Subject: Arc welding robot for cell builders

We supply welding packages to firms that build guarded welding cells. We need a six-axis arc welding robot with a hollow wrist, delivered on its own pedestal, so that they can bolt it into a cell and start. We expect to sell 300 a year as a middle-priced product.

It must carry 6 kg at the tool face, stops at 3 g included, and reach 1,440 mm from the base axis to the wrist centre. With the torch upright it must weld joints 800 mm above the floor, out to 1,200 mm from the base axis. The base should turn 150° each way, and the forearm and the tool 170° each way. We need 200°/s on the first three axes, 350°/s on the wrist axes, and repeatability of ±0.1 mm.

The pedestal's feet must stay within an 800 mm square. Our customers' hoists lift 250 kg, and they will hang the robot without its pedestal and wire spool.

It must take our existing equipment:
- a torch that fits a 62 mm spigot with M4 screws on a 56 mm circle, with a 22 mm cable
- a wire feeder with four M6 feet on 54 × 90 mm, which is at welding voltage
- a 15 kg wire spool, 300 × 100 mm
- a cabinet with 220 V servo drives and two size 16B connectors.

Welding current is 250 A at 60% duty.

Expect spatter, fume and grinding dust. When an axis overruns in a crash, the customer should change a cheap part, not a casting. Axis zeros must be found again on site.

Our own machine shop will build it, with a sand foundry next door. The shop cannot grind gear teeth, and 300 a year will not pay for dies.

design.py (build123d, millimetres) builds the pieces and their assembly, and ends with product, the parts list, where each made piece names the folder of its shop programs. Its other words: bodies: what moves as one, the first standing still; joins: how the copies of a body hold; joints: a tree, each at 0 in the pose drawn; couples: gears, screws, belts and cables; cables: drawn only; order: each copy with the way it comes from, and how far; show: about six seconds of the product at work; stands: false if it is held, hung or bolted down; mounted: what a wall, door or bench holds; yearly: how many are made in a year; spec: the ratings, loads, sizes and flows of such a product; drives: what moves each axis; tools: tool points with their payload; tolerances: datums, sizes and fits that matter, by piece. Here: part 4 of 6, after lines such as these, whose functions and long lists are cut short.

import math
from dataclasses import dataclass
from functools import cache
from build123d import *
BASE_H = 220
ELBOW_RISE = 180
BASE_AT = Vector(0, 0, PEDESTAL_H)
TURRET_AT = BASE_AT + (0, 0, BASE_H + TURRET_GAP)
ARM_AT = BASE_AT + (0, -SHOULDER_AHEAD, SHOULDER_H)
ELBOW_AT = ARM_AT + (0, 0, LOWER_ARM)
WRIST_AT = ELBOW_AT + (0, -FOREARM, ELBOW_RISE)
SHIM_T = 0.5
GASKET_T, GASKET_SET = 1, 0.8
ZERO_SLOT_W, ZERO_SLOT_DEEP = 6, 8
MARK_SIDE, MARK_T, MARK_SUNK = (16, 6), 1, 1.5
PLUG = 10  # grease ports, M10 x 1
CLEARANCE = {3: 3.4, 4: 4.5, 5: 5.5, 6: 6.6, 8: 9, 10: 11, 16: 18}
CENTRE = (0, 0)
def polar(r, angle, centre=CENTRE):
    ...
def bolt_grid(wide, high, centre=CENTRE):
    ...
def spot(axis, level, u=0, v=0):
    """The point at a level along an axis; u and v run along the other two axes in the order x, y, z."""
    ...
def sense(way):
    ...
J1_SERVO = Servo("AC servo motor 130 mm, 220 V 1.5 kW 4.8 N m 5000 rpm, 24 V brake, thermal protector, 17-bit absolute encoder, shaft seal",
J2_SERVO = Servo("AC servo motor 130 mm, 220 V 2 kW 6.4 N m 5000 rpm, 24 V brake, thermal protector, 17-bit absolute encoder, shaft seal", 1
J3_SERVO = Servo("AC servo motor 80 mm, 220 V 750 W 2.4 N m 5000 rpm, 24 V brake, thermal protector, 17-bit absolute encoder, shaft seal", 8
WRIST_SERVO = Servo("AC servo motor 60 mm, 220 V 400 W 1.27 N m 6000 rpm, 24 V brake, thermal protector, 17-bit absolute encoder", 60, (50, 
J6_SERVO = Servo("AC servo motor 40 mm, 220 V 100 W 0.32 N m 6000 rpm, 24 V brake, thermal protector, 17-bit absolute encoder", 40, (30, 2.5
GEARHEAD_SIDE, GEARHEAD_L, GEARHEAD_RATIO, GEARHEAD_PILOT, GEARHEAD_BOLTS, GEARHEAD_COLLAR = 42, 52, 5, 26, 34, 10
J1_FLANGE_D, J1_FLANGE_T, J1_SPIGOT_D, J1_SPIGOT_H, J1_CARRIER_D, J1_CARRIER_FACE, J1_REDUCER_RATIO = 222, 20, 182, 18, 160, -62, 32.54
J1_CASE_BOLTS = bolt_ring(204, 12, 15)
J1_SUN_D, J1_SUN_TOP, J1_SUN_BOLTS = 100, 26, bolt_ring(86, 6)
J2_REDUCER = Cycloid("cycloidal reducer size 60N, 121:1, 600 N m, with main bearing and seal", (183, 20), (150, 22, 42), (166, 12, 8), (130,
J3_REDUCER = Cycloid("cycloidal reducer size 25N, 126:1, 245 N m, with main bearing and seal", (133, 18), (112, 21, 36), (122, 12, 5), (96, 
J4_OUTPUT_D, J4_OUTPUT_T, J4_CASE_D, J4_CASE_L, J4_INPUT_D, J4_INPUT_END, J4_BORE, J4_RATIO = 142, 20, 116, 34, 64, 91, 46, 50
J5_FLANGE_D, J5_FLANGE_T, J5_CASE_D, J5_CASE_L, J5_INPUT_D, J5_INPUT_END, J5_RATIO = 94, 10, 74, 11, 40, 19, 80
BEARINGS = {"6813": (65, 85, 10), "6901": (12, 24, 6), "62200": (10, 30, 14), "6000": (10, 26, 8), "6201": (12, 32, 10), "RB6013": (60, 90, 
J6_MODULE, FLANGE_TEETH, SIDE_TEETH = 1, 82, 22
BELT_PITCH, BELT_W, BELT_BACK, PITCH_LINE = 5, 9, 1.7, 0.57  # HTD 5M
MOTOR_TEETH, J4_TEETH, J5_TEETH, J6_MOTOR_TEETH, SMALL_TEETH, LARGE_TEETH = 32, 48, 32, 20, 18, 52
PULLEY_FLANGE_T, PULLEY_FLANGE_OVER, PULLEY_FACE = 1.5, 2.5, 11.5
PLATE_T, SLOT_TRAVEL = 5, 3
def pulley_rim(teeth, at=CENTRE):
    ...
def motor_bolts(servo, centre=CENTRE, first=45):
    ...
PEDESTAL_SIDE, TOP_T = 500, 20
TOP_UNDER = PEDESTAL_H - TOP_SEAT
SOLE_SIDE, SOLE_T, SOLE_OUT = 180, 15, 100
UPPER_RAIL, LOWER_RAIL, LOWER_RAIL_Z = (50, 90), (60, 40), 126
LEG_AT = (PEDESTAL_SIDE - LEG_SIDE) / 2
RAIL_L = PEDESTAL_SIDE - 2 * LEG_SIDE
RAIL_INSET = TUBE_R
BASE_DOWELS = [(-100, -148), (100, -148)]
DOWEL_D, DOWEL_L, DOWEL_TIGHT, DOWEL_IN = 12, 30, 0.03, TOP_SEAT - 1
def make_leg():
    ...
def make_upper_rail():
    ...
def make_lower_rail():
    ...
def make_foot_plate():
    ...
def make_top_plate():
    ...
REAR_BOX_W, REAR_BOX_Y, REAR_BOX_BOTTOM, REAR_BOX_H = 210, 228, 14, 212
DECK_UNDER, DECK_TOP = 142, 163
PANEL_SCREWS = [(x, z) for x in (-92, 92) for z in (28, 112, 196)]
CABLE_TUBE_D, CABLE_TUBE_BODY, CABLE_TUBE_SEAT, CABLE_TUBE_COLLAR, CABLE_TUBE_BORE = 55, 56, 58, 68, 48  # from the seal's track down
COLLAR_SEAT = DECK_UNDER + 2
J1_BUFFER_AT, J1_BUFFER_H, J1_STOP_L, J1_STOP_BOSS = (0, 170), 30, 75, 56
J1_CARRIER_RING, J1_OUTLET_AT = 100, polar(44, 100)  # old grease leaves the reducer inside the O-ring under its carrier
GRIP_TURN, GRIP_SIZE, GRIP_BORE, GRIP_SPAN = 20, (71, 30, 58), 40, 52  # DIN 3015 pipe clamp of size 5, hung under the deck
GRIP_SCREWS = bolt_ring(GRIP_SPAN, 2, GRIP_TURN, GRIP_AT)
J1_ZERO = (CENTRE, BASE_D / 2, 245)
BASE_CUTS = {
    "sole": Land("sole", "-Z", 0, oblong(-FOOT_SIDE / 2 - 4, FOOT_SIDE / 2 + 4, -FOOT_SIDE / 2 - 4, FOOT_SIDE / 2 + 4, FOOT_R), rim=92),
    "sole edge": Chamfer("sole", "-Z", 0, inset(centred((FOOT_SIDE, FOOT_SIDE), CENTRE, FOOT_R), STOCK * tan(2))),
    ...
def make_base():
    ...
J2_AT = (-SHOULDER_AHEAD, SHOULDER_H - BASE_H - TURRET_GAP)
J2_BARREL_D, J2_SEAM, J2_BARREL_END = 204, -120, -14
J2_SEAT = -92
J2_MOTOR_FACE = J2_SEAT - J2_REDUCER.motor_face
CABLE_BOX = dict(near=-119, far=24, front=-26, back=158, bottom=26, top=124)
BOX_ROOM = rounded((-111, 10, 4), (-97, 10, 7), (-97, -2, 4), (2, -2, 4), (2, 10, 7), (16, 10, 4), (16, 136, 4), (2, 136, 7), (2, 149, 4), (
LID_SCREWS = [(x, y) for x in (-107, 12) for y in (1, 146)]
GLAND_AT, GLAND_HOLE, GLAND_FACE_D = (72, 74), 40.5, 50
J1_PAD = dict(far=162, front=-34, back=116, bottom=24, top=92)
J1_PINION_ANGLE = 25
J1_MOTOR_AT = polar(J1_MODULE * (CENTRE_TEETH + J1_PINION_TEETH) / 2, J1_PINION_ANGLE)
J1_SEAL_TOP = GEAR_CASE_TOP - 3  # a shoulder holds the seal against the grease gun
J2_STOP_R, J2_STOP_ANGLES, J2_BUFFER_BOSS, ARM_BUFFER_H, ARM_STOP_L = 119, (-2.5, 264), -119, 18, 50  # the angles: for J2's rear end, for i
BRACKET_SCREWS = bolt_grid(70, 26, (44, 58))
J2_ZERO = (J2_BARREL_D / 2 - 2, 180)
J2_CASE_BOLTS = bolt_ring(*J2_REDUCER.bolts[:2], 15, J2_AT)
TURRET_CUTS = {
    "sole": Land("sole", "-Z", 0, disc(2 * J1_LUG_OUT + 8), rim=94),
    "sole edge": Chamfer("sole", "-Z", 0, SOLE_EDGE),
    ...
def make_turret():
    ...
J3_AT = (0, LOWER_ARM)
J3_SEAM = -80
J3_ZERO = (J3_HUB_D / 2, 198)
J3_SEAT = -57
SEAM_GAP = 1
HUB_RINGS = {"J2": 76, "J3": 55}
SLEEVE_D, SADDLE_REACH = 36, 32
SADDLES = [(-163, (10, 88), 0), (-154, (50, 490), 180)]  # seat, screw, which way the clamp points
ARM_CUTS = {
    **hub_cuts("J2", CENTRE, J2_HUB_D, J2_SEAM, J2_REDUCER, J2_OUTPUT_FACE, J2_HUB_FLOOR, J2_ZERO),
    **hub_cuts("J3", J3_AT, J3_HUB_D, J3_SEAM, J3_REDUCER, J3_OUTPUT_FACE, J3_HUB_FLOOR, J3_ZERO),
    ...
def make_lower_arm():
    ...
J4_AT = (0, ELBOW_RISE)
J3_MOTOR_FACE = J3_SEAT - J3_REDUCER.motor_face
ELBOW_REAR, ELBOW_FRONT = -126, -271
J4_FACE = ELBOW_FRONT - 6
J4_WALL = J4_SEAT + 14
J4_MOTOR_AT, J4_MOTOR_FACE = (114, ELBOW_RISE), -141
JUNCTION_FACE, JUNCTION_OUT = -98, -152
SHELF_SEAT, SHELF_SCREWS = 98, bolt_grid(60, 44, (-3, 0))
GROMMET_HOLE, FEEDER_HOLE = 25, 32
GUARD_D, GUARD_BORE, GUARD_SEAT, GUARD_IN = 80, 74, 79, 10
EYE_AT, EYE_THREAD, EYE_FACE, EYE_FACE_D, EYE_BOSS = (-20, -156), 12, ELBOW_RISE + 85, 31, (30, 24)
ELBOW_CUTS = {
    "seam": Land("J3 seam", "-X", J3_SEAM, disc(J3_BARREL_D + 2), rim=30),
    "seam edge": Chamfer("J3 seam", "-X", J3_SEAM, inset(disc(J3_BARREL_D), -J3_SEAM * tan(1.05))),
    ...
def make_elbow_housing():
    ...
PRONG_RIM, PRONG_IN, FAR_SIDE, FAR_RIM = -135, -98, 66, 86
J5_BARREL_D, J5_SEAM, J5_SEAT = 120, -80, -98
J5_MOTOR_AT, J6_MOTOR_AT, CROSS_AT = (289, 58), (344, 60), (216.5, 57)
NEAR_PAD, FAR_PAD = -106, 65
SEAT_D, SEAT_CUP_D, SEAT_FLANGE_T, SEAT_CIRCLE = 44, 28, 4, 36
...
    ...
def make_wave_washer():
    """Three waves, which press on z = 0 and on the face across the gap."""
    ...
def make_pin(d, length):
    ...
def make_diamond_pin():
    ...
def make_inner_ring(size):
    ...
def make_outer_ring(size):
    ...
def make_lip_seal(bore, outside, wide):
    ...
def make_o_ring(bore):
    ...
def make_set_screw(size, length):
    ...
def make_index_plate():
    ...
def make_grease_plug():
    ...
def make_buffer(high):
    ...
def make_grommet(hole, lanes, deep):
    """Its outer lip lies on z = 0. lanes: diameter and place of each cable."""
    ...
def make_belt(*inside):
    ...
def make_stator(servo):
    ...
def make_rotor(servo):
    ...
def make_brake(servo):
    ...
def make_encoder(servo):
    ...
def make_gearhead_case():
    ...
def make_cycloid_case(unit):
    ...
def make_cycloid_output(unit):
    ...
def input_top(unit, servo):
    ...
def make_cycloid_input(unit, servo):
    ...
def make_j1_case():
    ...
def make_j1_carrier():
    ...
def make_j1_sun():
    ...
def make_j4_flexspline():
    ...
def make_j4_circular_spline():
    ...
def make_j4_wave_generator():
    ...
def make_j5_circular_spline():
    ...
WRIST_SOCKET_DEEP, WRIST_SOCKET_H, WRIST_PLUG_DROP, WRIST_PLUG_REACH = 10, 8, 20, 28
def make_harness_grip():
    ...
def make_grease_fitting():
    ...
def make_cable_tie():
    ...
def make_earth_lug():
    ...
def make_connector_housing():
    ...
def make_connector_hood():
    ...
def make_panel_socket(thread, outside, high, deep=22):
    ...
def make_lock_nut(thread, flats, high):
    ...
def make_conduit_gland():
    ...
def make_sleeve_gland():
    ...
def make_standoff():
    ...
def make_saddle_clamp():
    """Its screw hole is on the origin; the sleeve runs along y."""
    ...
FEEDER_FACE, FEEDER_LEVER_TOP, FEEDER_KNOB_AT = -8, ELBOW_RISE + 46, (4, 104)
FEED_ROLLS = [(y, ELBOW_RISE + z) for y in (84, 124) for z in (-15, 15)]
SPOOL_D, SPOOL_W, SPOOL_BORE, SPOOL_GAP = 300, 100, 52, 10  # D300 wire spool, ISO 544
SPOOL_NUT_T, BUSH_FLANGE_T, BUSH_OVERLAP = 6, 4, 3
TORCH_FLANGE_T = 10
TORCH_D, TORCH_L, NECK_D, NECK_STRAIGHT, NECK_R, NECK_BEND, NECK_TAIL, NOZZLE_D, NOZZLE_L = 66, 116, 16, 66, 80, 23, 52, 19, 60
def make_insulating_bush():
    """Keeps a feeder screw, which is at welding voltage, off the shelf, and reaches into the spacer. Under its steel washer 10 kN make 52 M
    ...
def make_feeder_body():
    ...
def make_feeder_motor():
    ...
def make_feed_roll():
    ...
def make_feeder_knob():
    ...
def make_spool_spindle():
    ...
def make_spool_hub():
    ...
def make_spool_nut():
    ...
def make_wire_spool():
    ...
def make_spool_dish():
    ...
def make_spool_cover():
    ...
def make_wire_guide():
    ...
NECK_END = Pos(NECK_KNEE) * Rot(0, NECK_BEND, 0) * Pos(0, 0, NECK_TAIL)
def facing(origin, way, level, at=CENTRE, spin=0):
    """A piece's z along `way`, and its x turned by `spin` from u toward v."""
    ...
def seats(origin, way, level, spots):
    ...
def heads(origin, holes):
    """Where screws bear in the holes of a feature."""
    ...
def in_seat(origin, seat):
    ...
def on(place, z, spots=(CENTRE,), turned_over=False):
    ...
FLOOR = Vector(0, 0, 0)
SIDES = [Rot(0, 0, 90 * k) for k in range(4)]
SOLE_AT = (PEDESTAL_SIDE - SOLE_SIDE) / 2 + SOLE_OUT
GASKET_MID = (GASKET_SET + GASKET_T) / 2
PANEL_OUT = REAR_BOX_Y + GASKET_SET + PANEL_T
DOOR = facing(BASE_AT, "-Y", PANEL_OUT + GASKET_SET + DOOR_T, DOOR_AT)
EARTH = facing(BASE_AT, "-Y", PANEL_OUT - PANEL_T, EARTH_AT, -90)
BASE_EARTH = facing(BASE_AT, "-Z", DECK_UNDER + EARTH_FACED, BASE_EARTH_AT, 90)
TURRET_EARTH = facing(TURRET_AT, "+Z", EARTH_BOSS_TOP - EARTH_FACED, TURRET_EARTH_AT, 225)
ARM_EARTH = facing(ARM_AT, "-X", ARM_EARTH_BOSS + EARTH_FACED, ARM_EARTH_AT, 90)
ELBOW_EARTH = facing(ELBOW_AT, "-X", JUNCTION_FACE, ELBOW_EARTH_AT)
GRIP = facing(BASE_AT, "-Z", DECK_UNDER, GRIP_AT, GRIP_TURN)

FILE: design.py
PLUG_PLATE_UNDER = HATCH_FACE - GASKET_SET - LID_T
WRIST_PLUGS = [facing(WRIST_AT, "-Z", PLUG_PLATE_UNDER, at, spin) for at, spin in zip(WRIST_SOCKETS, (40, 90))]
SLEEVE_HELD = [Vector(level - SLEEVE_D / 2 - 1.5, *polar(SADDLE_REACH, spin, at)) for level, at, spin in SADDLES]
SLEEVE_TIED = [((-255, -12, 22), (-0.2, -0.7, 0.6)), ((-251, -38, 45), (0.4, -0.7, 0.6))]  # on the elbow's loop: place, heading
CONNECTORS = seats(BASE_AT, "+Y", PANEL_OUT, CONNECTORS_AT)
SUN = facing(TURRET_AT, "+Z", 0, spin=J1_PINION_ANGLE)
J1_MOTOR, J1_SHAFT = (facing(TURRET_AT, "-Z", J1_PAD["top"], J1_MOTOR_AT, spin) for spin in (-90, J1_PINION_ANGLE))
J2_UNIT, J2_MOTOR, J2_SHAFT = (facing(TURRET_AT, "-X", level, J2_AT, spin) for level, spin in ((J2_SEAT, 0), (J2_MOTOR_FACE, -45), (J2_MOTOR_FACE, 0)))
J3_UNIT, J3_MOTOR, J3_SHAFT = (facing(ELBOW_AT, "-X", level, CENTRE, spin) for level, spin in ((J3_SEAT, 0), (J3_MOTOR_FACE, -90), (J3_MOTOR_FACE, 0)))
J4_UNIT, J4_MOTOR = facing(ELBOW_AT, "+Y", J4_FACE, J4_AT), facing(ELBOW_AT, "+Y", J4_MOTOR_FACE, J4_MOTOR_AT)
J5_UNIT, J5_MOTOR = facing(WRIST_AT, "-X", J5_SEAT), facing(WRIST_AT, "-X", NEAR_PAD, J5_MOTOR_AT)
J6_GEARHEAD = facing(WRIST_AT, "+X", FAR_PAD, J6_MOTOR_AT)
J6_MOTOR = J6_GEARHEAD * Pos(0, 0, -GEARHEAD_L)
BEARING_SEATS = [("-X", NEAR_PAD), ("+X", FAR_PAD)]
CROSS_BEARINGS = [facing(WRIST_AT, way, level, CROSS_AT) for way, level in zip(("-X", "+X"), CROSS_SHOULDERS)]
J5_PULLEY_AT = facing(WRIST_AT, "+X", J5_PULLEY_OUT)
IDLER = facing(WRIST_AT, "-X", IDLER_PAD - IDLER_PLATE_T, IDLER_AT)
CROSS_NEAR, CROSS_FAR = facing(WRIST_AT, "-X", J6_BELT_NEAR, CROSS_AT), facing(WRIST_AT, "+X", J6_BELT_FAR, CROSS_AT)
SIDE = facing(WRIST_AT, "-Z", 0, SIDE_SHAFT_AT, 180 / SIDE_TEETH)
INPUT = facing(WRIST_AT, "-X", SIDE_SHAFT_AT[0], spin=-180 / SIDE_TEETH)
SPOOL = facing(TURRET_AT, "+X", J1_PAD["far"] + BRACKET_T, SPOOL_AT)
WIRE_GUIDE = facing(TURRET_AT + (J1_PAD["far"], 0, 0), "+Z", BRACKET_TOP, WIRE_GUIDE_AT)
TORCH = facing(WRIST_AT, "-Z", TOOL_FACE)
TORCH_NECK = facing(WRIST_AT, "-Z", TOOL_FACE - TORCH_L, spin=90)
JUNCTION_COVER_AT = ELBOW_AT + (JUNCTION_FACE - GASKET_SET, 0, 0)
SLEEVE_GLAND = Pos(JUNCTION_COVER_AT) * SLEEVE_ENTRY.location
REAR_COVER_AT = ELBOW_AT + (0, ELBOW_REAR + GASKET_SET, ELBOW_RISE)
LONG_COVER_AT, SHORT_COVER_AT = WRIST_AT + (PRONG_RIM - GASKET_SET, 0, 0), WRIST_AT + (FAR_RIM + GASKET_SET, 0, 0)
BELT_UP = PULLEY_FLANGE_T + (PULLEY_FACE - BELT_W) / 2
PINION_END = J1_SERVO.shaft[1] + PINION_L - PINION_SINK
MITRE_PIN_L, BASE_WASHER, PINION_WASHER = 18, (17, 30, 3), (8.4, 24, 2)
FEEDER_WASHER, IDLER_WASHER, SLOT_WASHER = (6.4, 18, 1.6), (5.3, 15, 2), (4.3, 9, 0.8)
WINDOW_PLUG, EYE_PLUG = (PLUG, 8), (EYE_THREAD, 12)
SET_SCREW, SHIMS = (6, 8), {"Input shim": (22, BEARINGS["6201"][1], SHIM_T), "Side shim": (25, SIDE_BORE_D, SHIM_T)}


def housed(joint, place):
    return {f"{joint} motor {part}": [place] for part in ("stator", "brake", "encoder")}


def motor_pulley(place):
    top = WRIST_SERVO.shaft[1] + MOTOR_PULLEY.face[1]
    return {"Motor pulley": on(place, WRIST_SERVO.shaft[1]), "Motor pulley flange": on(place, top), "Motor pulley screw": on(place, top + FLANGE_DISC_T)}


def keyed_ends(*ends):
    """ends: a pulley's name and the shoulder that it sits on. A loose flange and a screw close each."""
    return {**{name: [at] for name, at in ends}, **{f"{name} flange": on(at, PULLEY_W) for name, at in ends}, "Shaft end screw": [at * Pos(0, 0, PULLEY_W + FLANGE_DISC_T) for _, at in ends]}


def earthed(*spots):
    return {name: [at * Pos(0, 0, z) for at in spots] for name, z in (("Earth washer", 0), ("Earth lug", EARTH_WASHER[2]), ("Earth screw", EARTH_WASHER[2] + LUG_T))}


def stopped(joint, origin, seat):
    return {f"{joint} stop pin": seats(origin, seat.way, seat.level - sense(seat.way) * seat.depth, seat.spots), f"{joint} buffer": heads(origin, seat)}


def marked(origin, way, seam, centre, r, angle):
    """Where an index plate lies on its flat."""
    level = seam - sense(way) * (ZERO_SLOT_DEEP + MARK_SIDE[1] / 2)
    return Plane(origin + spot(way, level, *polar(r - MARK_SUNK, angle, centre)), spot(way, 0, *polar(1, angle + 90)), spot(way, 0, *polar(1, angle))).location


def mitre(place):
    return {"Mitre gear": [place], "Mitre gear pin": [place * Pos(-MITRE_PIN_L / 2, 0, MITRE_PIN_AT) * Rot(0, 90, 0)]}


LAYOUT = {
    "pedestal": {
        "Foot plate": [side * Pos(SOLE_AT, SOLE_AT, 0) for side in SIDES],
        "Leg": [side * Pos(LEG_AT, LEG_AT, SOLE_T) for side in SIDES],
        "Upper rail": [side * facing(FLOOR, "+X", -RAIL_L / 2, (PEDESTAL_SIDE / 2 - RAIL_INSET - UPPER_RAIL[0] / 2, TOP_UNDER - UPPER_RAIL[1] / 2)) for side in SIDES],
        "Lower rail": [side * facing(FLOOR, "+X", -RAIL_L / 2, (LEG_AT, LOWER_RAIL_Z)) for side in SIDES],
        "Top plate": [Pos(0, 0, TOP_UNDER)],
        "Dowel": seats(BASE_AT, "+Z", -DOWEL_IN, BASE_DOWELS[:1]), "Diamond pin": seats(BASE_AT, "+Z", -DOWEL_IN, BASE_DOWELS[1:]),
        "Base": [Pos(BASE_AT)], "J1 index plate": [marked(BASE_AT, "+Z", BASE_H, *J1_ZERO)],
        "Base washer": heads(BASE_AT, BASE_CUTS["bolts"]),
        "Base bolt": heads(BASE_AT + (0, 0, BASE_WASHER[2]), BASE_CUTS["bolts"]),
        "Cable tube": [facing(BASE_AT, "+Z", COLLAR_SEAT)], "Cable tube O-ring": in_seat(BASE_AT, BASE_CUTS["tube ring"]),
        "Tube bush": [facing(BASE_AT, "-Z", COLLAR_SEAT - 4), facing(BASE_AT, "+Z", COLLAR_SEAT + CABLE_TUBE_L)],
        "Harness grip": [GRIP], "Grip screw": seats(BASE_AT, "-Z", DECK_UNDER - GRIP_SIZE[2], GRIP_SCREWS),
        "Grease fitting": heads(BASE_AT, BASE_CUTS["outlet"]),
        "J1 carrier O-ring": in_seat(BASE_AT, BASE_CUTS["ring"]),
        "J1 reducer carrier": [Pos(TURRET_AT)],
        "J1 carrier screw": heads(BASE_AT, BASE_CUTS["carrier"]),
        **stopped("J1", BASE_AT, BASE_CUTS["buffer"]),
        "Panel gasket": [facing(BASE_AT, "-Y", REAR_BOX_Y + GASKET_MID)],
        "Connector plate": [facing(BASE_AT, "-Y", PANEL_OUT)],
        "Connector plate screw": seats(BASE_AT, "+Y", PANEL_OUT, PANEL_SCREWS),
        "Power connector housing": CONNECTORS[:1], "Power connector hood": CONNECTORS[:1],
        "Signal connector housing": CONNECTORS[1:], "Signal connector hood": CONNECTORS[1:],
        "Connector screw": [at for place in CONNECTORS for at in on(place, 4, bolt_grid(*CONNECTOR_HOLES))],
        "Welding socket": [facing(BASE_AT, "+Y", PANEL_OUT, WELD_SOCKET_AT)], "Welding socket nut": [facing(BASE_AT, "-Y", PANEL_OUT - PANEL_T, WELD_SOCKET_AT)],
        "Gas coupling": [facing(BASE_AT, "+Y", PANEL_OUT, GAS_SOCKET_AT)], "Gas coupling nut": [facing(BASE_AT, "-Y", PANEL_OUT - PANEL_T, GAS_SOCKET_AT)],
        "Grease outlet": [facing(BASE_AT, "+Y", PANEL_OUT, GREASE_SOCKET_AT)], "Grease outlet nut": [facing(BASE_AT, "-Y", PANEL_OUT - PANEL_T, GREASE_SOCKET_AT)],
        **earthed(EARTH, BASE_EARTH),
        "Door gasket": [facing(BASE_AT, "-Y", PANEL_OUT + GASKET_MID, DOOR_AT)],
        "Battery door": [DOOR],
        "Door screw": on(DOOR, 0, DOOR_SCREWS, True),
        "Standoff": on(DOOR, 0, BOARD_HOLES),
        "Battery board": on(DOOR, STANDOFF_H),
        "Board screw": on(DOOR, STANDOFF_H + BOARD_T, BOARD_HOLES),
    },
    "J1 sun": {
        "J1 reducer sun": [SUN], "Centre gear": [SUN], "Centre gear screw": on(SUN, J1_TEETH[1] - CENTRE_SCREWS.sink[1], J1_SUN_BOLTS), "Centre bearing inner ring": on(SUN, CENTRE_JOURNAL[0]),
    },
    "J1 rotor": {
        "J1 motor rotor": [J1_SHAFT], "J1 pinion": on(J1_SHAFT, J1_SERVO.shaft[1]), "Pinion washer": on(J1_SHAFT, PINION_END), "Pinion screw": on(J1_SHAFT, PINION_END + PINION_WASHER[2]),
    },
    "turret": {
        "Turret": [Pos(TURRET_AT)], "Index plate": [marked(TURRET_AT, "-Z", 0, *J1_ZERO), marked(TURRET_AT, "-X", J2_SEAM, J2_AT, *J2_ZERO)],
        "J1 reducer case": [Pos(TURRET_AT)],
        "J1 O-ring": [facing(TURRET_AT, "+Z", J1_SPIGOT_H / 2)],
        "J1 case screw": seats(TURRET_AT, "-Z", -J1_FLANGE_T, J1_CASE_BOLTS),
        "Centre bearing outer ring": on(SUN, CENTRE_JOURNAL[0]),
        "Cable tube seal": [facing(TURRET_AT, "-Z", J1_SEAL_TOP)],
        "J1 motor O-ring": in_seat(TURRET_AT, TURRET_CUTS["J1 ring"]), "J2 motor O-ring": in_seat(TURRET_AT, TURRET_CUTS["J2 ring"]),
        **earthed(TURRET_EARTH),
        **housed("J1", J1_MOTOR),
        "J1 motor screw": on(J1_MOTOR, -J1_SERVO.bolts[2], motor_bolts(J1_SERVO), True),
        "J2 reducer case": [J2_UNIT],
        "J2 O-ring": on(J2_UNIT, -J2_REDUCER.body[1] / 2),
        "J2 case screw": seats(TURRET_AT, "-X", J2_SEAT - J2_REDUCER.flange[1], J2_CASE_BOLTS),
        **housed("J2", J2_MOTOR),
        "J2 motor screw": on(J2_MOTOR, -J2_SERVO.bolts[2], motor_bolts(J2_SERVO), True),
        **stopped("J2", TURRET_AT, TURRET_CUTS["buffer"]),
        "Grease plug": heads(TURRET_AT, TURRET_CUTS["J1 grease"]) + heads(TURRET_AT, TURRET_CUTS["J2 grease"]),
        "Conduit gland": heads(TURRET_AT, TURRET_CUTS["gland"]), "Conduit gland nut": [facing(TURRET_AT, "+X", BOX_ROOM[0][0] - BOX_ROOM[0][2], GLAND_AT)],
        "Box lid": [facing(TURRET_AT, "+Z", CABLE_BOX["top"])],
        "Lid screw": seats(TURRET_AT, "+Z", CABLE_BOX["top"] + LID_T, LID_SCREWS),
        "Lid grommet": seats(TURRET_AT, "+Z", CABLE_BOX["top"] + LID_T, LID_GROMMETS),
        "Spool bracket": [Pos(TURRET_AT + (J1_PAD["far"], 0, 0))],
        "Bracket screw": seats(TURRET_AT, "+X", J1_PAD["far"] + BRACKET_T, BRACKET_SCREWS),
        "Spool spindle": [SPOOL], "Spool dish": [SPOOL], "Spool cover": [SPOOL],
        "Spindle screw": on(SPOOL, -BRACKET_T, SPINDLE_SCREWS, True),
        "Wire guide": [WIRE_GUIDE], "Wire guide nut": on(WIRE_GUIDE, -BRACKET_T, turned_over=True),
    },
    "spool": {"Spool hub": [SPOOL], "Wire spool": on(SPOOL, SPOOL_GAP), "Spool nut": on(SPOOL, SPOOL_GAP + SPOOL_W)},
    "J2 rotor": {"J2 motor rotor": [J2_SHAFT], "J2 reducer input": [J2_UNIT], "Input gear screw": on(J2_UNIT, input_top(J2_REDUCER, J2_SERVO))},
    "lower arm": {
        "Lower arm": [Pos(ARM_AT)], "Index plate": [marked(ARM_AT, "+X", J2_SEAM - SEAM_GAP, CENTRE, *J2_ZERO), marked(ARM_AT, "+X", J3_SEAM - SEAM_GAP, J3_AT, *J3_ZERO)],
        "J2 output O-ring": in_seat(ARM_AT, ARM_CUTS["J2 ring"]), "J3 output O-ring": in_seat(ARM_AT, ARM_CUTS["J3 ring"]),
        "J2 reducer output": [J2_UNIT], "J2 output screw": heads(ARM_AT, ARM_CUTS["J2 screws"]),
        "J3 reducer output": [J3_UNIT], "J3 output screw": heads(ARM_AT, ARM_CUTS["J3 screws"]),
        "Grease plug": heads(ARM_AT, ARM_CUTS["J2 grease"]) + heads(ARM_AT, ARM_CUTS["J3 grease"]),
        "Saddle clamp": [facing(ARM_AT, "-X", *saddle) for saddle in SADDLES],
        "Saddle screw": [facing(ARM_AT, "-X", level - 2, at) for level, at, _ in SADDLES],
        "Cable tie": [facing(ARM_AT + held, "+Z", z, spin=135) for held in SLEEVE_HELD for z in (-10, 10)],
        "Blanking screw": heads(ARM_AT, ARM_CUTS["blank 0"]) + heads(ARM_AT, ARM_CUTS["blank 1"]),
        **stopped("J3", ARM_AT, ARM_CUTS["buffer"]),
        **earthed(ARM_EARTH),
    },
    "J3 rotor": {"J3 motor rotor": [J3_SHAFT], "J3 reducer input": [J3_UNIT], "Input gear screw": on(J3_UNIT, input_top(J3_REDUCER, J3_SERVO))},
    "elbow": {
        "Elbow housing": [Pos(ELBOW_AT)], "Index plate": [marked(ELBOW_AT, "-X", J3_SEAM, CENTRE, *J3_ZERO)],
        "J3 reducer case": [J3_UNIT],
        "J3 O-ring": on(J3_UNIT, -J3_REDUCER.body[1] / 2),
        "J3 case screw": seats(ELBOW_AT, "-X", J3_SEAT - J3_REDUCER.flange[1], ELBOW_CUTS["J3 case"].spots),
        "J3 motor O-ring": in_seat(ELBOW_AT, ELBOW_CUTS["J3 ring"]),
        **housed("J3", J3_MOTOR),
        "J3 motor screw": on(J3_MOTOR, -J3_SERVO.bolts[2], motor_bolts(J3_SERVO), True),
        "Grease plug": heads(ELBOW_AT, ELBOW_CUTS["grease"]),
        "J4 reducer circular spline": [J4_UNIT],
        "J4 case screw": heads(ELBOW_AT, ELBOW_CUTS["J4 case"]),
        "J4 guard": [facing(ELBOW_AT, "+Y", J4_WALL - GUARD_IN, J4_AT)],
        "Eyebolt plug": heads(ELBOW_AT, ELBOW_CUTS["eye"]),
        **housed("J4", J4_MOTOR),
        "J4 motor plate": [J4_MOTOR],
        "J4 motor screw": on(J4_MOTOR, -WRIST_SERVO.bolts[2], MOTOR_TAPS.spots, True),
        "J4 plate screw": on(J4_MOTOR, PLATE_T, J4_PLATE.slots),
        "J4 belt": on(J4_UNIT, J4_INPUT_END + J4_HUB_L + BELT_UP),
        "Rear gasket": [facing(ELBOW_AT, "-Y", ELBOW_REAR + GASKET_MID, J4_AT)],
        "Rear cover": [Pos(REAR_COVER_AT)],
        "Rear cover screw": heads(REAR_COVER_AT, REAR_COVER_CUTS["screws"]),
        "Guide bush": [facing(REAR_COVER_AT, "+Y", REAR_COVER_H)],
        "Junction gasket": [facing(ELBOW_AT, "+X", JUNCTION_FACE - GASKET_MID)],
        "Junction cover": [Pos(JUNCTION_COVER_AT)],
        "Junction cover screw": heads(JUNCTION_COVER_AT, JUNCTION_CUTS["screws"]),
        "Sleeve gland": [SLEEVE_GLAND], "Sleeve gland nut": on(SLEEVE_GLAND * Rot(0, 0, 90), -GLAND_WALL, turned_over=True),
        "Cable tie": [Plane(ELBOW_AT + at, Vector(way).cross(Vector(1, -1, 0)), way).location for at, way in SLEEVE_TIED],
        **earthed(ELBOW_EARTH),
        "J3 grommet": heads(ELBOW_AT, ELBOW_CUTS["J3 lead"]), "Wrist grommet": heads(JUNCTION_COVER_AT, JUNCTION_CUTS["lead"]),
        "Feeder grommet": heads(ELBOW_AT, ELBOW_CUTS["feeder lead"]),
        "Feeder shelf": [facing(ELBOW_AT, "+Z", SHELF_SEAT)],
        "Shelf screw": seats(ELBOW_AT, "+Z", SHELF_SEAT + SHELF_T, SHELF_SCREWS),
        "Feeder insulator": seats(ELBOW_AT, "+Z", SHELF_SEAT + SHELF_T, FEEDER_FEET),
        "Insulating bush": seats(ELBOW_AT, "-Z", SHELF_SEAT, FEEDER_FEET), "Feeder washer": seats(ELBOW_AT, "-Z", SHELF_SEAT - BUSH_FLANGE_T, FEEDER_FEET),
        "Feeder screw": seats(ELBOW_AT, "-Z", SHELF_SEAT - BUSH_FLANGE_T - FEEDER_WASHER[2], FEEDER_FEET),
        "Feeder body": [Pos(ELBOW_AT)], "Feeder motor": [Pos(ELBOW_AT)],
        "Feed roll": seats(ELBOW_AT, "+X", FEEDER_FACE, FEED_ROLLS),
        "Feeder knob": [facing(ELBOW_AT, "+Z", FEEDER_LEVER_TOP, FEEDER_KNOB_AT)],
    },
    "J4 input": {"J4 reducer wave generator": [J4_UNIT], "J4 pulley": on(J4_UNIT, J4_INPUT_END), "J4 pulley screw": on(J4_UNIT, J4_INPUT_END + J4_PULLEY.holes.level, J4_PULLEY_BOLTS)},
    "J4 rotor": {"J4 motor rotor": [J4_MOTOR], **motor_pulley(J4_MOTOR)},

    "forearm": {
        "Forearm": [Pos(WRIST_AT)],
        "J4 reducer flexspline": [J4_UNIT],
        "J4 output screw": on(J4_UNIT, J4_OUTPUT_T, J4_OUTPUT_BOLTS),
        "J4 tube": on(J4_UNIT, -J4_TUBE_IN), "Guide bush": [facing(WRIST_AT, "-Y", ROOT_BUSH_FACE)],
        "J5 reducer circular spline": [J5_UNIT],
        "J5 case screw": on(J5_UNIT, -J5_FLANGE_T, J5_CASE_BOLTS, True),
        **housed("J5", J5_MOTOR * Rot(0, 0, 90)),
        "J5 motor plate": [J5_MOTOR],
        "J5 motor screw": on(J5_MOTOR, -WRIST_SERVO.bolts[2], MOTOR_TAPS.spots, True),
        "J5 plate screw": on(J5_MOTOR, PLATE_T, J5_PLATE.slots),
        "J5 belt": on(J5_PULLEY_AT, BELT_UP),
        **housed("J6", J6_MOTOR),
        "Gearhead case": [J6_GEARHEAD],
        "J6 motor screw": on(J6_MOTOR, -J6_SERVO.bolts[2], motor_bolts(J6_SERVO), True),
        "J6 motor plate": [J6_GEARHEAD],
        "Gearhead screw": on(J6_GEARHEAD, PLATE_T, J6_PLATE.screws.spots),
        "J6 plate screw": on(J6_GEARHEAD, PLATE_T, J6_PLATE.slots),
        "Bearing seat": [facing(WRIST_AT, way, level, CROSS_AT) for way, level in BEARING_SEATS],
        "Cross bearing outer ring": CROSS_BEARINGS, "Wave washer": [facing(WRIST_AT, "+X", FAR_PAD - CROSS_FLOAT, CROSS_AT)],
        "Bearing seat screw": [at for way, level in BEARING_SEATS for at in seats(WRIST_AT, way, level + sense(way) * SEAT_FLANGE_T, SEAT_SCREWS)],
        "J6 motor belt": [facing(WRIST_AT, "+X", J6_BELT_FAR + BELT_UP)],
        "J6 wrist belt": [facing(WRIST_AT, "+X", J6_BELT_NEAR - BELT_UP - BELT_W)],
        "Idler plate": on(IDLER, 0, turned_over=True), "Idler post": [IDLER], "Idler bearing inner ring": on(IDLER, IDLER_SHOULDER),
        "Idler washer": on(IDLER, IDLER_SHOULDER + IDLER_W), "Idler screw": on(IDLER, IDLER_SHOULDER + IDLER_W + IDLER_WASHER[2]),
        "Idler plate washer": seats(WRIST_AT, "-X", IDLER_PAD - IDLER_PLATE_T, IDLER_SCREWS), "Idler plate screw": seats(WRIST_AT, "-X", IDLER_PAD - IDLER_PLATE_T - SLOT_WASHER[2], IDLER_SCREWS),
        "Long gasket": [facing(WRIST_AT, "+X", PRONG_RIM - GASKET_MID)], "Long cover": [Pos(LONG_COVER_AT)], "Long cover screw": heads(LONG_COVER_AT, LONG_COVER.cuts()["screws"]),
        "Short gasket": [facing(WRIST_AT, "+X", FAR_RIM + GASKET_MID - GASKET_T)], "Short cover": [Pos(SHORT_COVER_AT)], "Short cover screw": heads(SHORT_COVER_AT, SHORT_COVER.cuts()["screws"]),
        "Plug gasket": [facing(WRIST_AT, "+Z", HATCH_FACE - GASKET_MID)], "Plug plate": [facing(WRIST_AT, "+Z", PLUG_PLATE_UNDER)], "Plug plate screw": seats(WRIST_AT, "-Z", PLUG_PLATE_UNDER, HATCH_SCREWS),
        "Wrist socket": WRIST_PLUGS, "Wrist plug": WRIST_PLUGS, "Wrist socket nut": seats(WRIST_AT, "+Z", PLUG_PLATE_UNDER + LID_T, WRIST_SOCKETS),
    },
    "J5 input": {
        "J5 reducer wave generator": [J5_UNIT], "J5 pulley": [J5_PULLEY_AT], "J5 pulley screw": on(J5_PULLEY_AT, J5_PULLEY.holes.sink[1], J5_PULLEY_BOLTS, True), "Pulley bearing outer ring": [J5_PULLEY_AT],
    },
    "J5 rotor": {"J5 motor rotor": [J5_MOTOR], **motor_pulley(J5_MOTOR)},
    "J6 rotor": {"J6 motor rotor": [J6_MOTOR], "Gearhead sun": [J6_GEARHEAD]},
    "gearhead output": {"Gearhead output": [J6_GEARHEAD], **keyed_ends(("J6 motor pulley", *on(J6_GEARHEAD, GEARHEAD_COLLAR)))},
    "cross shaft": {
        "Cross shaft": [facing(WRIST_AT, "+X", 0, CROSS_AT)], "Cross bearing inner ring": CROSS_BEARINGS,
        "Key": [CROSS_NEAR, CROSS_FAR], **keyed_ends(("Small pulley", CROSS_NEAR), ("J6 motor pulley", CROSS_FAR)),
    },
    "idler": {"Idler bearing outer ring": on(IDLER, IDLER_SHOULDER)},
    "wrist": {
        "Wrist body": [Pos(WRIST_AT)],
        "J5 reducer flexspline": [J5_UNIT],
        "J5 output screw": heads(WRIST_AT, WRIST_CUTS["screws"]),
        "Input bearing outer ring": on(INPUT, MITRE_BACK),
        "Input shim": on(INPUT, MITRE_BACK - SHIM_T) + on(INPUT, INPUT_BEARING_END),
        "Side bearing outer ring": [SIDE * Pos(0, 0, -z) for z in SIDE_BEARINGS],
        "Outer spacer": [facing(WRIST_AT, "-Z", 0, SIDE_SHAFT_AT)], "Side shim": [facing(WRIST_AT, "-Z", -SIDE_SHOULDER, SIDE_BORE_AT)],
        "Spacer set screw": seats(WRIST_AT, "+X", SIDE_SHAFT_AT[0] + OUTER_SPACER_GROOVE[0] / 2 + SET_SCREW[1], WRIST_CUTS["lock"].spots), "Window plug": heads(WRIST_AT, WRIST_CUTS["window"]),
        "Wrist cap": [facing(WRIST_AT, "+Z", COLUMN_TOP, SIDE_BORE_AT)],
        "Cap screw": seats(WRIST_AT, "+Z", COLUMN_TOP + CAP_T, CAP_SCREWS),
        "Flange bearing outer ring": [facing(WRIST_AT, "+Z", J6_BEARING_UNDER)],
        "Upper seal": [facing(WRIST_AT, "-Z", J6_TOP)],
        "Bearing retainer": [Pos(WRIST_AT)],
        "Flange seal": [facing(WRIST_AT, "+Z", RETAINER_UNDER)],
        "Retainer screw": heads(WRIST_AT, RETAINER_HOLES),
    },
    "input shaft": {
        "Input shaft": [INPUT], **mitre(INPUT), "Input bearing inner ring": on(INPUT, MITRE_BACK), "Pulley bearing inner ring": [J5_PULLEY_AT],
        "Key": on(INPUT, INPUT_SHOULDER), **keyed_ends(("Large pulley", *on(INPUT, INPUT_SHOULDER))),
    },
    "side shaft": {
        "Side shaft": [SIDE], **mitre(SIDE), "Side bearing inner ring": [SIDE * Pos(0, 0, -z) for z in SIDE_BEARINGS], "Bearing spacer": on(SIDE, SPACER_AT),
    },
    "flange": {
        "Tool flange": [Pos(WRIST_AT)], "Flange gear": [Pos(WRIST_AT)], "Flange gear screw": heads(WRIST_AT, FLANGE_CUTS[0]),
        "Flange bearing inner ring": [facing(WRIST_AT, "+Z", J6_BEARING_UNDER)],
        "Guide bush": [facing(WRIST_AT, "+Z", J6_TOP + 1)],
        "Torch mount": [TORCH], "Torch screw": on(TORCH, TORCH_FLANGE_T, TOOL_BOLTS[::2]),
        "Torch neck": [TORCH_NECK], "Gas nozzle": [TORCH_NECK * NECK_END], "Contact tip": [TORCH_NECK * NECK_END],
    },
}
PLACED = {}
for body, members in LAYOUT.items():
    for name, locations in members.items():
        PLACED.setdefault(name, []).extend((body, at) for at in locations)


def places(name):
    return [at for _, at in PLACED[name]]


def copies(*names, of=None):
    """The copies of these pieces, or those of them in one body."""
    return [f"{name}-{k + 1}" for name in names for k, (body, _) in enumerate(PLACED[name]) if of in (None, body)]


CAP, BUTTON = "ISO4762", "ISO7380"
SCREWS = {
    "Base bolt": (CAP, 16, 40), "J1 carrier screw": (CAP, 10, 35), "J1 case screw": (CAP, 8, 35), "Centre gear screw": (CAP, 5, 25), "Pinion screw": (BUTTON, 8, 16), "J1 motor screw": (CAP, 8, 25),
    "Connector plate screw": (CAP, 5, 12), "Connector screw": (CAP, 4, 8), "Earth screw": (BUTTON, 4, 6), "Door screw": (BUTTON, 4, 8), "Board screw": (BUTTON, 3, 6),
    "J2 case screw": (CAP, 8, 35), "J2 motor screw": (CAP, 8, 25), "J2 output screw": (CAP, 10, 35), "Input gear screw": (CAP, 6, 30),
    "Lid screw": (BUTTON, 5, 10), "Bracket screw": (BUTTON, 8, 16), "Spindle screw": (CAP, 6, 12), "Saddle screw": (CAP, 6, 10),
    "J3 case screw": (CAP, 5, 30), "J3 motor screw": (CAP, 5, 20), "J3 output screw": (CAP, 8, 30),
    "J4 case screw": (CAP, 5, 25), "J4 output screw": (CAP, 5, 30), "J4 motor screw": (CAP, 4, 12), "J4 plate screw": (CAP, 4, 12), "J4 pulley screw": (CAP, 3, 14), "Motor pulley screw": (BUTTON, 5, 12),
    "Rear cover screw": (CAP, 4, 14), "Junction cover screw": (CAP, 5, 50), "Shelf screw": (CAP, 8, 20), "Feeder screw": (CAP, 6, 30),
    "J5 case screw": (CAP, 4, 20), "J5 output screw": (CAP, 4, 20), "J5 motor screw": (CAP, 4, 12), "J5 plate screw": (CAP, 4, 12), "J5 pulley screw": (CAP, 3, 18),
    "J6 motor screw": (CAP, 4, 12), "Gearhead screw": (BUTTON, 4, 12), "J6 plate screw": (CAP, 4, 12), "Bearing seat screw": (BUTTON, 4, 12), "Shaft end screw": (BUTTON, 4, 10),
    "Long cover screw": (CAP, 4, 14), "Short cover screw": (CAP, 4, 14), "Cap screw": (BUTTON, 3, 14), "Retainer screw": (CAP, 4, 12), "Flange gear screw": (CAP, 3, 30), "Torch screw": (CAP, 4, 16),
    "Grip screw": (CAP, 6, 70), "Blanking screw": (BUTTON, 8, 8), "Plug plate screw": (BUTTON, 4, 12), "Idler screw": (BUTTON, 5, 40), "Idler plate screw": (CAP, 4, 14),
}
SERVOS = {"J1": J1_SERVO, "J2": J2_SERVO, "J3": J3_SERVO, "J4": WRIST_SERVO, "J5": WRIST_SERVO, "J6": J6_SERVO}
BEARING_SIZES = {"Centre bearing": "6813", "Cross bearing": "6901", "Pulley bearing": "6901", "Idler bearing": "62200", "Input bearing": "6201", "Side bearing": "6000", "Flange bearing": "RB6013"}
CABLE_TUBE_SEAL = (CABLE_TUBE_D, 72, 8)
O_RINGS = {"J1 O-ring": J1_SPIGOT_D - 3, "J2 O-ring": J2_REDUCER.body[0] - 3, "J3 O-ring": J3_REDUCER.body[0] - 3, "J1 carrier O-ring": J1_CARRIER_RING, "Cable tube O-ring": CABLE_TUBE_SEAT,
           **{f"{joint} output O-ring": bore for joint, bore in HUB_RINGS.items()}, **{f"{joint} motor O-ring": SERVOS[joint].pilot[0] for joint in ("J1", "J2", "J3")}}
BELTS = {"J4 belt": (pulley_rim(J4_TEETH), pulley_rim(MOTOR_TEETH, (J4_MOTOR_AT[0], 0))), "J5 belt": (pulley_rim(J5_TEETH), pulley_rim(MOTOR_TEETH, J5_MOTOR_AT)),
         "J6 motor belt": (pulley_rim(J6_MOTOR_TEETH, CROSS_AT), pulley_rim(J6_MOTOR_TEETH, J6_MOTOR_AT)),
         "J6 wrist belt": (pulley_rim(LARGE_TEETH), (*IDLER_AT, -IDLER_D / 2 - BELT_BACK), pulley_rim(SMALL_TEETH, CROSS_AT))}
WRIST_LEAD_D = 9  # an 8 mm lead in a braided abrasion sleeve
GROMMETS = {"Lid grommet": (GROMMET_HOLE, ((12, (3.5, 0)), (7, (-6.5, 0))), 6), "J3 grommet": (GROMMET_HOLE, ((10, (-3, 2)), (6, (5, -3))), 8), "Wrist grommet": (GROMMET_HOLE, ((WRIST_LEAD_D, (5.5, 0)), (WRIST_LEAD_D, (-5.5, 0))), 8),
            "Feeder grommet": (FEEDER_HOLE, ((14, (0, 5)), (6, (6, -7)), (7, (-6, -7))), 8)}
LOCK_NUTS = {"Welding socket nut": (22, 30, 6), "Gas coupling nut": (12, 17, 5), "Conduit gland nut": (40, 46, 5), "Sleeve gland nut": (40, 46, 5), "Wire guide nut": (12, 17, 5), "Grease outlet nut": (12, 17, 5), "Wrist socket nut": (WRIST_SOCKET_D, 19, 4)}


if __name__ == "__main__":
    assembly = Compound(children=[
        *[at * make_foot_plate() for at in places("Foot plate")],  # Foot plate
        *[at * make_leg() for at in places("Leg")],  # Leg
        *[at * make_upper_rail() for at in places("Upper rail")],  # Upper rail
        *[at * make_lower_rail() for at in places("Lower rail")],  # Lower rail
        *[at * make_top_plate() for at in places("Top plate")],  # Top plate
        *[at * make_pin(DOWEL_D, DOWEL_L) for at in places("Dowel")],  # Dowel
        *[at * make_diamond_pin() for at in places("Diamond pin")],  # Diamond pin
        *[at * make_base() for at in places("Base")],  # Base
        *[at * make_index_plate() for at in places("J1 index plate")],  # J1 index plate
        *[at * make_washer(*BASE_WASHER) for at in places("Base washer")],  # Base washer
        *[at * make_screw(*SCREWS["Base bolt"]) for at in places("Base bolt")],  # Base bolt
        *[at * make_cable_tube() for at in places("Cable tube")],  # Cable tube
        *[at * make_o_ring(O_RINGS["Cable tube O-ring"]) for at in places("Cable tube O-ring")],  # Cable tube O-ring
        *[at * make_tube_bush() for at in places("Tube bush")],  # Tube bush
        *[at * make_harness_grip() for at in places("Harness grip")],  # Harness grip
        *[at * make_screw(*SCREWS["Grip screw"]) for at in places("Grip screw")],  # Grip screw
        *[at * make_grease_fitting() for at in places("Grease fitting")],  # Grease fitting
        *[at * make_o_ring(O_RINGS["J1 carrier O-ring"]) for at in places("J1 carrier O-ring")],  # J1 carrier O-ring
        *[at * make_j1_carrier() for at in places("J1 reducer carrier")],  # J1 reducer carrier
        *[at * make_screw(*SCREWS["J1 carrier screw"]) for at in places("J1 carrier screw")],  # J1 carrier screw
        *[at * make_j1_stop_pin() for at in places("J1 stop pin")],  # J1 stop pin
        *[at * make_buffer(J1_BUFFER_H) for at in places("J1 buffer")],  # J1 buffer
        *[at * make_panel_gasket() for at in places("Panel gasket")],  # Panel gasket
        *[at * make_connector_plate() for at in places("Connector plate")],  # Connector plate
        *[at * make_screw(*SCREWS["Connector plate screw"]) for at in places("Connector plate screw")],  # Connector plate screw
        *[at * make_connector_housing() for at in places("Power connector housing")],  # Power connector housing
        *[at * make_connector_hood() for at in places("Power connector hood")],  # Power connector hood
        *[at * make_connector_housing() for at in places("Signal connector housing")],  # Signal connector housing
        *[at * make_connector_hood() for at in places("Signal connector hood")],  # Signal connector hood
        *[at * make_screw(*SCREWS["Connector screw"]) for at in places("Connector screw")],  # Connector screw
        *[at * make_panel_socket(22, 32, 22) for at in places("Welding socket")],  # Welding socket
        *[at * make_lock_nut(*LOCK_NUTS["Welding socket nut"]) for at in places("Welding socket nut")],  # Welding socket nut
        *[at * make_panel_socket(12, 18, 20) for at in places("Gas coupling")],  # Gas coupling
        *[at * make_lock_nut(*LOCK_NUTS["Gas coupling nut"]) for at in places("Gas coupling nut")],  # Gas coupling nut
        *[at * make_panel_socket(12, 18, 20) for at in places("Grease outlet")],  # Grease outlet
        *[at * make_lock_nut(*LOCK_NUTS["Grease outlet nut"]) for at in places("Grease outlet nut")],  # Grease outlet nut
        *[at * make_washer(*EARTH_WASHER) for at in places("Earth washer")],  # Earth washer
        *[at * make_earth_lug() for at in places("Earth lug")],  # Earth lug
        *[at * make_screw(*SCREWS["Earth screw"]) for at in places("Earth screw")],  # Earth screw
        *[at * make_door_gasket() for at in places("Door gasket")],  # Door gasket
        *[at * make_battery_door() for at in places("Battery door")],  # Battery door
        *[at * make_screw(*SCREWS["Door screw"]) for at in places("Door screw")],  # Door screw
        *[at * make_standoff() for at in places("Standoff")],  # Standoff
        *[at * make_battery_board() for at in places("Battery board")],  # Battery board
        *[at * make_screw(*SCREWS["Board screw"]) for at in places("Board screw")],  # Board screw
        *[at * make_j1_sun() for at in places("J1 reducer sun")],  # J1 reducer sun
        *[at * make_centre_gear() for at in places("Centre gear")],  # Centre gear
        *[at * make_screw(*SCREWS["Centre gear screw"]) for at in places("Centre gear screw")],  # Centre gear screw
        *[at * make_inner_ring("6813") for at in places("Centre bearing inner ring")],  # Centre bearing inner ring
        *[at * make_rotor(J1_SERVO) for at in places("J1 motor rotor")],  # J1 motor rotor
        *[at * make_j1_pinion() for at in places("J1 pinion")],  # J1 pinion
        *[at * make_washer(*PINION_WASHER) for at in places("Pinion washer")],  # Pinion washer
        *[at * make_screw(*SCREWS["Pinion screw"]) for at in places("Pinion screw")],  # Pinion screw
        *[at * make_turret() for at in places("Turret")],  # Turret
        *[at * make_index_plate() for at in places("Index plate")],  # Index plate
        *[at * make_j1_case() for at in places("J1 reducer case")],  # J1 reducer case
        *[at * make_o_ring(O_RINGS["J1 O-ring"]) for at in places("J1 O-ring")],  # J1 O-ring
        *[at * make_screw(*SCREWS["J1 case screw"]) for at in places("J1 case screw")],  # J1 case screw
        *[at * make_outer_ring("6813") for at in places("Centre bearing outer ring")],  # Centre bearing outer ring
        *[at * make_lip_seal(*CABLE_TUBE_SEAL) for at in places("Cable tube seal")],  # Cable tube seal
        *[at * make_o_ring(O_RINGS["J1 motor O-ring"]) for at in places("J1 motor O-ring")],  # J1 motor O-ring
        *[at * make_o_ring(O_RINGS["J2 motor O-ring"]) for at in places("J2 motor O-ring")],  # J2 motor O-ring
        *[at * make_stator(J1_SERVO) for at in places("J1 motor stator")],  # J1 motor stator
        *[at * make_brake(J1_SERVO) for at in places("J1 motor brake")],  # J1 motor brake
        *[at * make_encoder(J1_SERVO) for at in places("J1 motor encoder")],  # J1 motor encoder
        *[at * make_screw(*SCREWS["J1 motor screw"]) for at in places("J1 motor screw")],  # J1 motor screw
        *[at * make_cycloid_case(J2_REDUCER) for at in places("J2 reducer case")],  # J2 reducer case
        *[at * make_o_ring(O_RINGS["J2 O-ring"]) for at in places("J2 O-ring")],  # J2 O-ring
        *[at * make_screw(*SCREWS["J2 case screw"]) for at in places("J2 case screw")],  # J2 case screw
        *[at * make_stator(J2_SERVO) for at in places("J2 motor stator")],  # J2 motor stator
        *[at * make_brake(J2_SERVO) for at in places("J2 motor brake")],  # J2 motor brake
        *[at * make_encoder(J2_SERVO) for at in places("J2 motor encoder")],  # J2 motor encoder
        *[at * make_screw(*SCREWS["J2 motor screw"]) for at in places("J2 motor screw")],  # J2 motor screw
        *[at * make_j2_stop_pin() for at in places("J2 stop pin")],  # J2 stop pin
        *[at * make_buffer(ARM_BUFFER_H) for at in places("J2 buffer")],  # J2 buffer
        *[at * make_grease_plug() for at in places("Grease plug")],  # Grease plug
        *[at * make_conduit_gland() for at in places("Conduit gland")],  # Conduit gland
        *[at * make_lock_nut(*LOCK_NUTS["Conduit gland nut"]) for at in places("Conduit gland nut")],  # Conduit gland nut
        *[at * make_box_lid() for at in places("Box lid")],  # Box lid
        *[at * make_screw(*SCREWS["Lid screw"]) for at in places("Lid screw")],  # Lid screw
        *[at * make_grommet(*GROMMETS["Lid grommet"]) for at in places("Lid grommet")],  # Lid grommet
        *[at * make_spool_bracket() for at in places("Spool bracket")],  # Spool bracket
        *[at * make_screw(*SCREWS["Bracket screw"]) for at in places("Bracket screw")],  # Bracket screw
        *[at * make_spool_spindle() for at in places("Spool spindle")],  # Spool spindle
        *[at * make_spool_dish() for at in places("Spool dish")],  # Spool dish
        *[at * make_spool_cover() for at in places("Spool cover")],  # Spool cover
        *[at * make_screw(*SCREWS["Spindle screw"]) for at in places("Spindle screw")],  # Spindle screw
        *[at * make_wire_guide() for at in places("Wire guide")],  # Wire guide
        *[at * make_lock_nut(*LOCK_NUTS["Wire guide nut"]) for at in places("Wire guide nut")],  # Wire guide nut
        *[at * make_spool_hub() for at in places("Spool hub")],  # Spool hub
        *[at * make_wire_spool() for at in places("Wire spool")],  # Wire spool
        *[at * make_spool_nut() for at in places("Spool nut")],  # Spool nut
        *[at * make_rotor(J2_SERVO) for at in places("J2 motor rotor")],  # J2 motor rotor
        *[at * make_cycloid_input(J2_REDUCER, J2_SERVO) for at in places("J2 reducer input")],  # J2 reducer input
        *[at * make_screw(*SCREWS["Input gear screw"]) for at in places("Input gear screw")],  # Input gear screw
        *[at * make_lower_arm() for at in places("Lower arm")],  # Lower arm
        *[at * make_o_ring(O_RINGS["J2 output O-ring"]) for at in places("J2 output O-ring")],  # J2 output O-ring
        *[at * make_o_ring(O_RINGS["J3 output O-ring"]) for at in places("J3 output O-ring")],  # J3 output O-ring
        *[at * make_cycloid_output(J2_REDUCER) for at in places("J2 reducer output")],  # J2 reducer output
        *[at * make_screw(*SCREWS["J2 output screw"]) for at in places("J2 output screw")],  # J2 output screw
        *[at * make_cycloid_output(J3_REDUCER) for at in places("J3 reducer output")],  # J3 reducer output
        *[at * make_screw(*SCREWS["J3 output screw"]) for at in places("J3 output screw")],  # J3 output screw
        *[at * make_saddle_clamp() for at in places("Saddle clamp")],  # Saddle clamp
        *[at * make_screw(*SCREWS["Saddle screw"]) for at in places("Saddle screw")],  # Saddle screw
        *[at * make_cable_tie() for at in places("Cable tie")],  # Cable tie
        *[at * make_screw(*SCREWS["Blanking screw"]) for at in places("Blanking screw")],  # Blanking screw
        *[at * make_j2_stop_pin() for at in places("J3 stop pin")],  # J3 stop pin
        *[at * make_buffer(ARM_BUFFER_H) for at in places("J3 buffer")],  # J3 buffer
        *[at * make_rotor(J3_SERVO) for at in places("J3 motor rotor")],  # J3 motor rotor
        *[at * make_cycloid_input(J3_REDUCER, J3_SERVO) for at in places("J3 reducer input")],  # J3 reducer input
        *[at * make_elbow_housing() for at in places("Elbow housing")],  # Elbow housing
        *[at * make_cycloid_case(J3_REDUCER) for at in places("J3 reducer case")],  # J3 reducer case
        *[at * make_o_ring(O_RINGS["J3 O-ring"]) for at in places("J3 O-ring")],  # J3 O-ring
        *[at * make_screw(*SCREWS["J3 case screw"]) for at in places("J3 case screw")],  # J3 case screw
        *[at * make_o_ring(O_RINGS["J3 motor O-ring"]) for at in places("J3 motor O-ring")],  # J3 motor O-ring
        *[at * make_stator(J3_SERVO) for at in places("J3 motor stator")],  # J3 motor stator
        *[at * make_brake(J3_SERVO) for at in places("J3 motor brake")],  # J3 motor brake
        *[at * make_encoder(J3_SERVO) for at in places("J3 motor encoder")],  # J3 motor encoder
        *[at * make_screw(*SCREWS["J3 motor screw"]) for at in places("J3 motor screw")],  # J3 motor screw
        *[at * make_j4_circular_spline() for at in places("J4 reducer circular spline")],  # J4 reducer circular spline
        *[at * make_screw(*SCREWS["J4 case screw"]) for at in places("J4 case screw")],  # J4 case screw
        *[at * make_j4_guard() for at in places("J4 guard")],  # J4 guard
        *[at * make_set_screw(*EYE_PLUG) for at in places("Eyebolt plug")],  # Eyebolt plug
        *[at * make_stator(WRIST_SERVO) for at in places("J4 motor stator")],  # J4 motor stator
        *[at * make_brake(WRIST_SERVO) for at in places("J4 motor brake")],  # J4 motor brake
        *[at * make_encoder(WRIST_SERVO) for at in places("J4 motor encoder")],  # J4 motor encoder
        *[at * make_j4_motor_plate() for at in places("J4 motor plate")],  # J4 motor plate
        *[at * make_screw(*SCREWS["J4 motor screw"]) for at in places("J4 motor screw")],  # J4 motor screw
        *[at * make_screw(*SCREWS["J4 plate screw"]) for at in places("J4 plate screw")],  # J4 plate screw
        *[at * make_belt(*BELTS["J4 belt"]) for at in places("J4 belt")],  # J4 belt
        *[at * make_rear_gasket() for at in places("Rear gasket")],  # Rear gasket
        *[at * make_rear_cover() for at in places("Rear cover")],  # Rear cover
        *[at * make_screw(*SCREWS["Rear cover screw"]) for at in places("Rear cover screw")],  # Rear cover screw
        *[at * make_guide_bush() for at in places("Guide bush")],  # Guide bush
        *[at * make_junction_gasket() for at in places("Junction gasket")],  # Junction gasket
        *[at * make_junction_cover() for at in places("Junction cover")],  # Junction cover
        *[at * make_screw(*SCREWS["Junction cover screw"]) for at in places("Junction cover screw")],  # Junction cover screw
        *[at * make_sleeve_gland() for at in places("Sleeve gland")],  # Sleeve gland
        *[at * make_lock_nut(*LOCK_NUTS["Sleeve gland nut"]) for at in places("Sleeve gland nut")],  # Sleeve gland nut
        *[at * make_grommet(*GROMMETS["J3 grommet"]) for at in places("J3 grommet")],  # J3 grommet
        *[at * make_grommet(*GROMMETS["Wrist grommet"]) for at in places("Wrist grommet")],  # Wrist grommet
        *[at * make_grommet(*GROMMETS["Feeder grommet"]) for at in places("Feeder grommet")],  # Feeder grommet
        *[at * make_feeder_shelf() for at in places("Feeder shelf")],  # Feeder shelf
        *[at * make_screw(*SCREWS["Shelf screw"]) for at in places("Shelf screw")],  # Shelf screw
        *[at * make_washer(CLEARANCE[8], INSULATOR_D, INSULATOR_H) for at in places("Feeder insulator")],  # Feeder insulator
        *[at * make_insulating_bush() for at in places("Insulating bush")],  # Insulating bush
        *[at * make_washer(*FEEDER_WASHER) for at in places("Feeder washer")],  # Feeder washer
        *[at * make_screw(*SCREWS["Feeder screw"]) for at in places("Feeder screw")],  # Feeder screw
        *[at * make_feeder_body() for at in places("Feeder body")],  # Feeder body
        *[at * make_feeder_motor() for at in places("Feeder motor")],  # Feeder motor
        *[at * make_feed_roll() for at in places("Feed roll")],  # Feed roll
        *[at * make_feeder_knob() for at in places("Feeder knob")],  # Feeder knob
        *[at * make_j4_wave_generator() for at in places("J4 reducer wave generator")],  # J4 reducer wave generator
        *[at * make_j4_pulley() for at in places("J4 pulley")],  # J4 pulley
        *[at * make_screw(*SCREWS["J4 pulley screw"]) for at in places("J4 pulley screw")],  # J4 pulley screw
        *[at * make_rotor(WRIST_SERVO) for at in places("J4 motor rotor")],  # J4 motor rotor
        *[at * make_motor_pulley() for at in places("Motor pulley")],  # Motor pulley
        *[at * make_motor_pulley_flange() for at in places("Motor pulley flange")],  # Motor pulley flange
        *[at * make_screw(*SCREWS["Motor pulley screw"]) for at in places("Motor pulley screw")],  # Motor pulley screw
        *[at * make_forearm() for at in places("Forearm")],  # Forearm
        *[at * make_j4_flexspline() for at in places("J4 reducer flexspline")],  # J4 reducer flexspline
        *[at * make_screw(*SCREWS["J4 output screw"]) for at in places("J4 output screw")],  # J4 output screw
        *[at * make_j4_tube() for at in places("J4 tube")],  # J4 tube
        *[at * make_j5_circular_spline() for at in places("J5 reducer circular spline")],  # J5 reducer circular spline
        *[at * make_screw(*SCREWS["J5 case screw"]) for at in places("J5 case screw")],  # J5 case screw
        *[at * make_stator(WRIST_SERVO) for at in places("J5 motor stator")],  # J5 motor stator
        *[at * make_brake(WRIST_SERVO) for at in places("J5 motor brake")],  # J5 motor brake
        *[at * make_encoder(WRIST_SERVO) for at in places("J5 motor encoder")],  # J5 motor encoder
        *[at * make_j5_motor_plate() for at in places("J5 motor plate")],  # J5 motor plate
        *[at * make_screw(*SCREWS["J5 motor screw"]) for at in places("J5 motor screw")],  # J5 motor screw
        *[at * make_screw(*SCREWS["J5 plate screw"]) for at in places("J5 plate screw")],  # J5 plate screw
        *[at * make_belt(*BELTS["J5 belt"]) for at in places("J5 belt")],  # J5 belt
        *[at * make_stator(J6_SERVO) for at in places("J6 motor stator")],  # J6 motor stator
        *[at * make_brake(J6_SERVO) for at in places("J6 motor brake")],  # J6 motor brake
        *[at * make_encoder(J6_SERVO) for at in places("J6 motor encoder")],  # J6 motor encoder
        *[at * make_gearhead_case() for at in places("Gearhead case")],  # Gearhead case
        *[at * make_screw(*SCREWS["J6 motor screw"]) for at in places("J6 motor screw")],  # J6 motor screw

        *[at * make_j6_motor_plate() for at in places("J6 motor plate")],  # J6 motor plate
        *[at * make_screw(*SCREWS["Gearhead screw"]) for at in places("Gearhead screw")],  # Gearhead screw
        *[at * make_screw(*SCREWS["J6 plate screw"]) for at in places("J6 plate screw")],  # J6 plate screw
        *[at * make_bearing_seat() for at in places("Bearing seat")],  # Bearing seat
        *[at * make_outer_ring("6901") for at in places("Cross bearing outer ring")],  # Cross bearing outer ring
        *[at * make_wave_washer() for at in places("Wave washer")],  # Wave washer
        *[at * make_screw(*SCREWS["Bearing seat screw"]) for at in places("Bearing seat screw")],  # Bearing seat screw
        *[at * make_belt(*BELTS["J6 motor belt"]) for at in places("J6 motor belt")],  # J6 motor belt
        *[at * make_belt(*BELTS["J6 wrist belt"]) for at in places("J6 wrist belt")],  # J6 wrist belt
        *[at * make_idler_plate() for at in places("Idler plate")],  # Idler plate
        *[at * make_idler_post() for at in places("Idler post")],  # Idler post
        *[at * make_inner_ring("62200") for at in places("Idler bearing inner ring")],  # Idler bearing inner ring
        *[at * make_outer_ring("62200") for at in places("Idler bearing outer ring")],  # Idler bearing outer ring
        *[at * make_washer(*IDLER_WASHER) for at in places("Idler washer")],  # Idler washer
        *[at * make_screw(*SCREWS["Idler screw"]) for at in places("Idler screw")],  # Idler screw
        *[at * make_washer(*SLOT_WASHER) for at in places("Idler plate washer")],  # Idler plate washer
        *[at * make_screw(*SCREWS["Idler plate screw"]) for at in places("Idler plate screw")],  # Idler plate screw
        *[at * make_long_gasket() for at in places("Long gasket")],  # Long gasket
        *[at * make_long_cover() for at in places("Long cover")],  # Long cover
        *[at * make_screw(*SCREWS["Long cover screw"]) for at in places("Long cover screw")],  # Long cover screw
        *[at * make_short_gasket() for at in places("Short gasket")],  # Short gasket
        *[at * make_short_cover() for at in places("Short cover")],  # Short cover
        *[at * make_screw(*SCREWS["Short cover screw"]) for at in places("Short cover screw")],  # Short cover screw
        *[at * make_plug_gasket() for at in places("Plug gasket")],  # Plug gasket
        *[at * make_plug_plate() for at in places("Plug plate")],  # Plug plate
        *[at * make_screw(*SCREWS["Plug plate screw"]) for at in places("Plug plate screw")],  # Plug plate screw
        *[at * make_panel_socket(WRIST_SOCKET_D, 21, WRIST_SOCKET_H, WRIST_SOCKET_DEEP) for at in places("Wrist socket")],  # Wrist socket
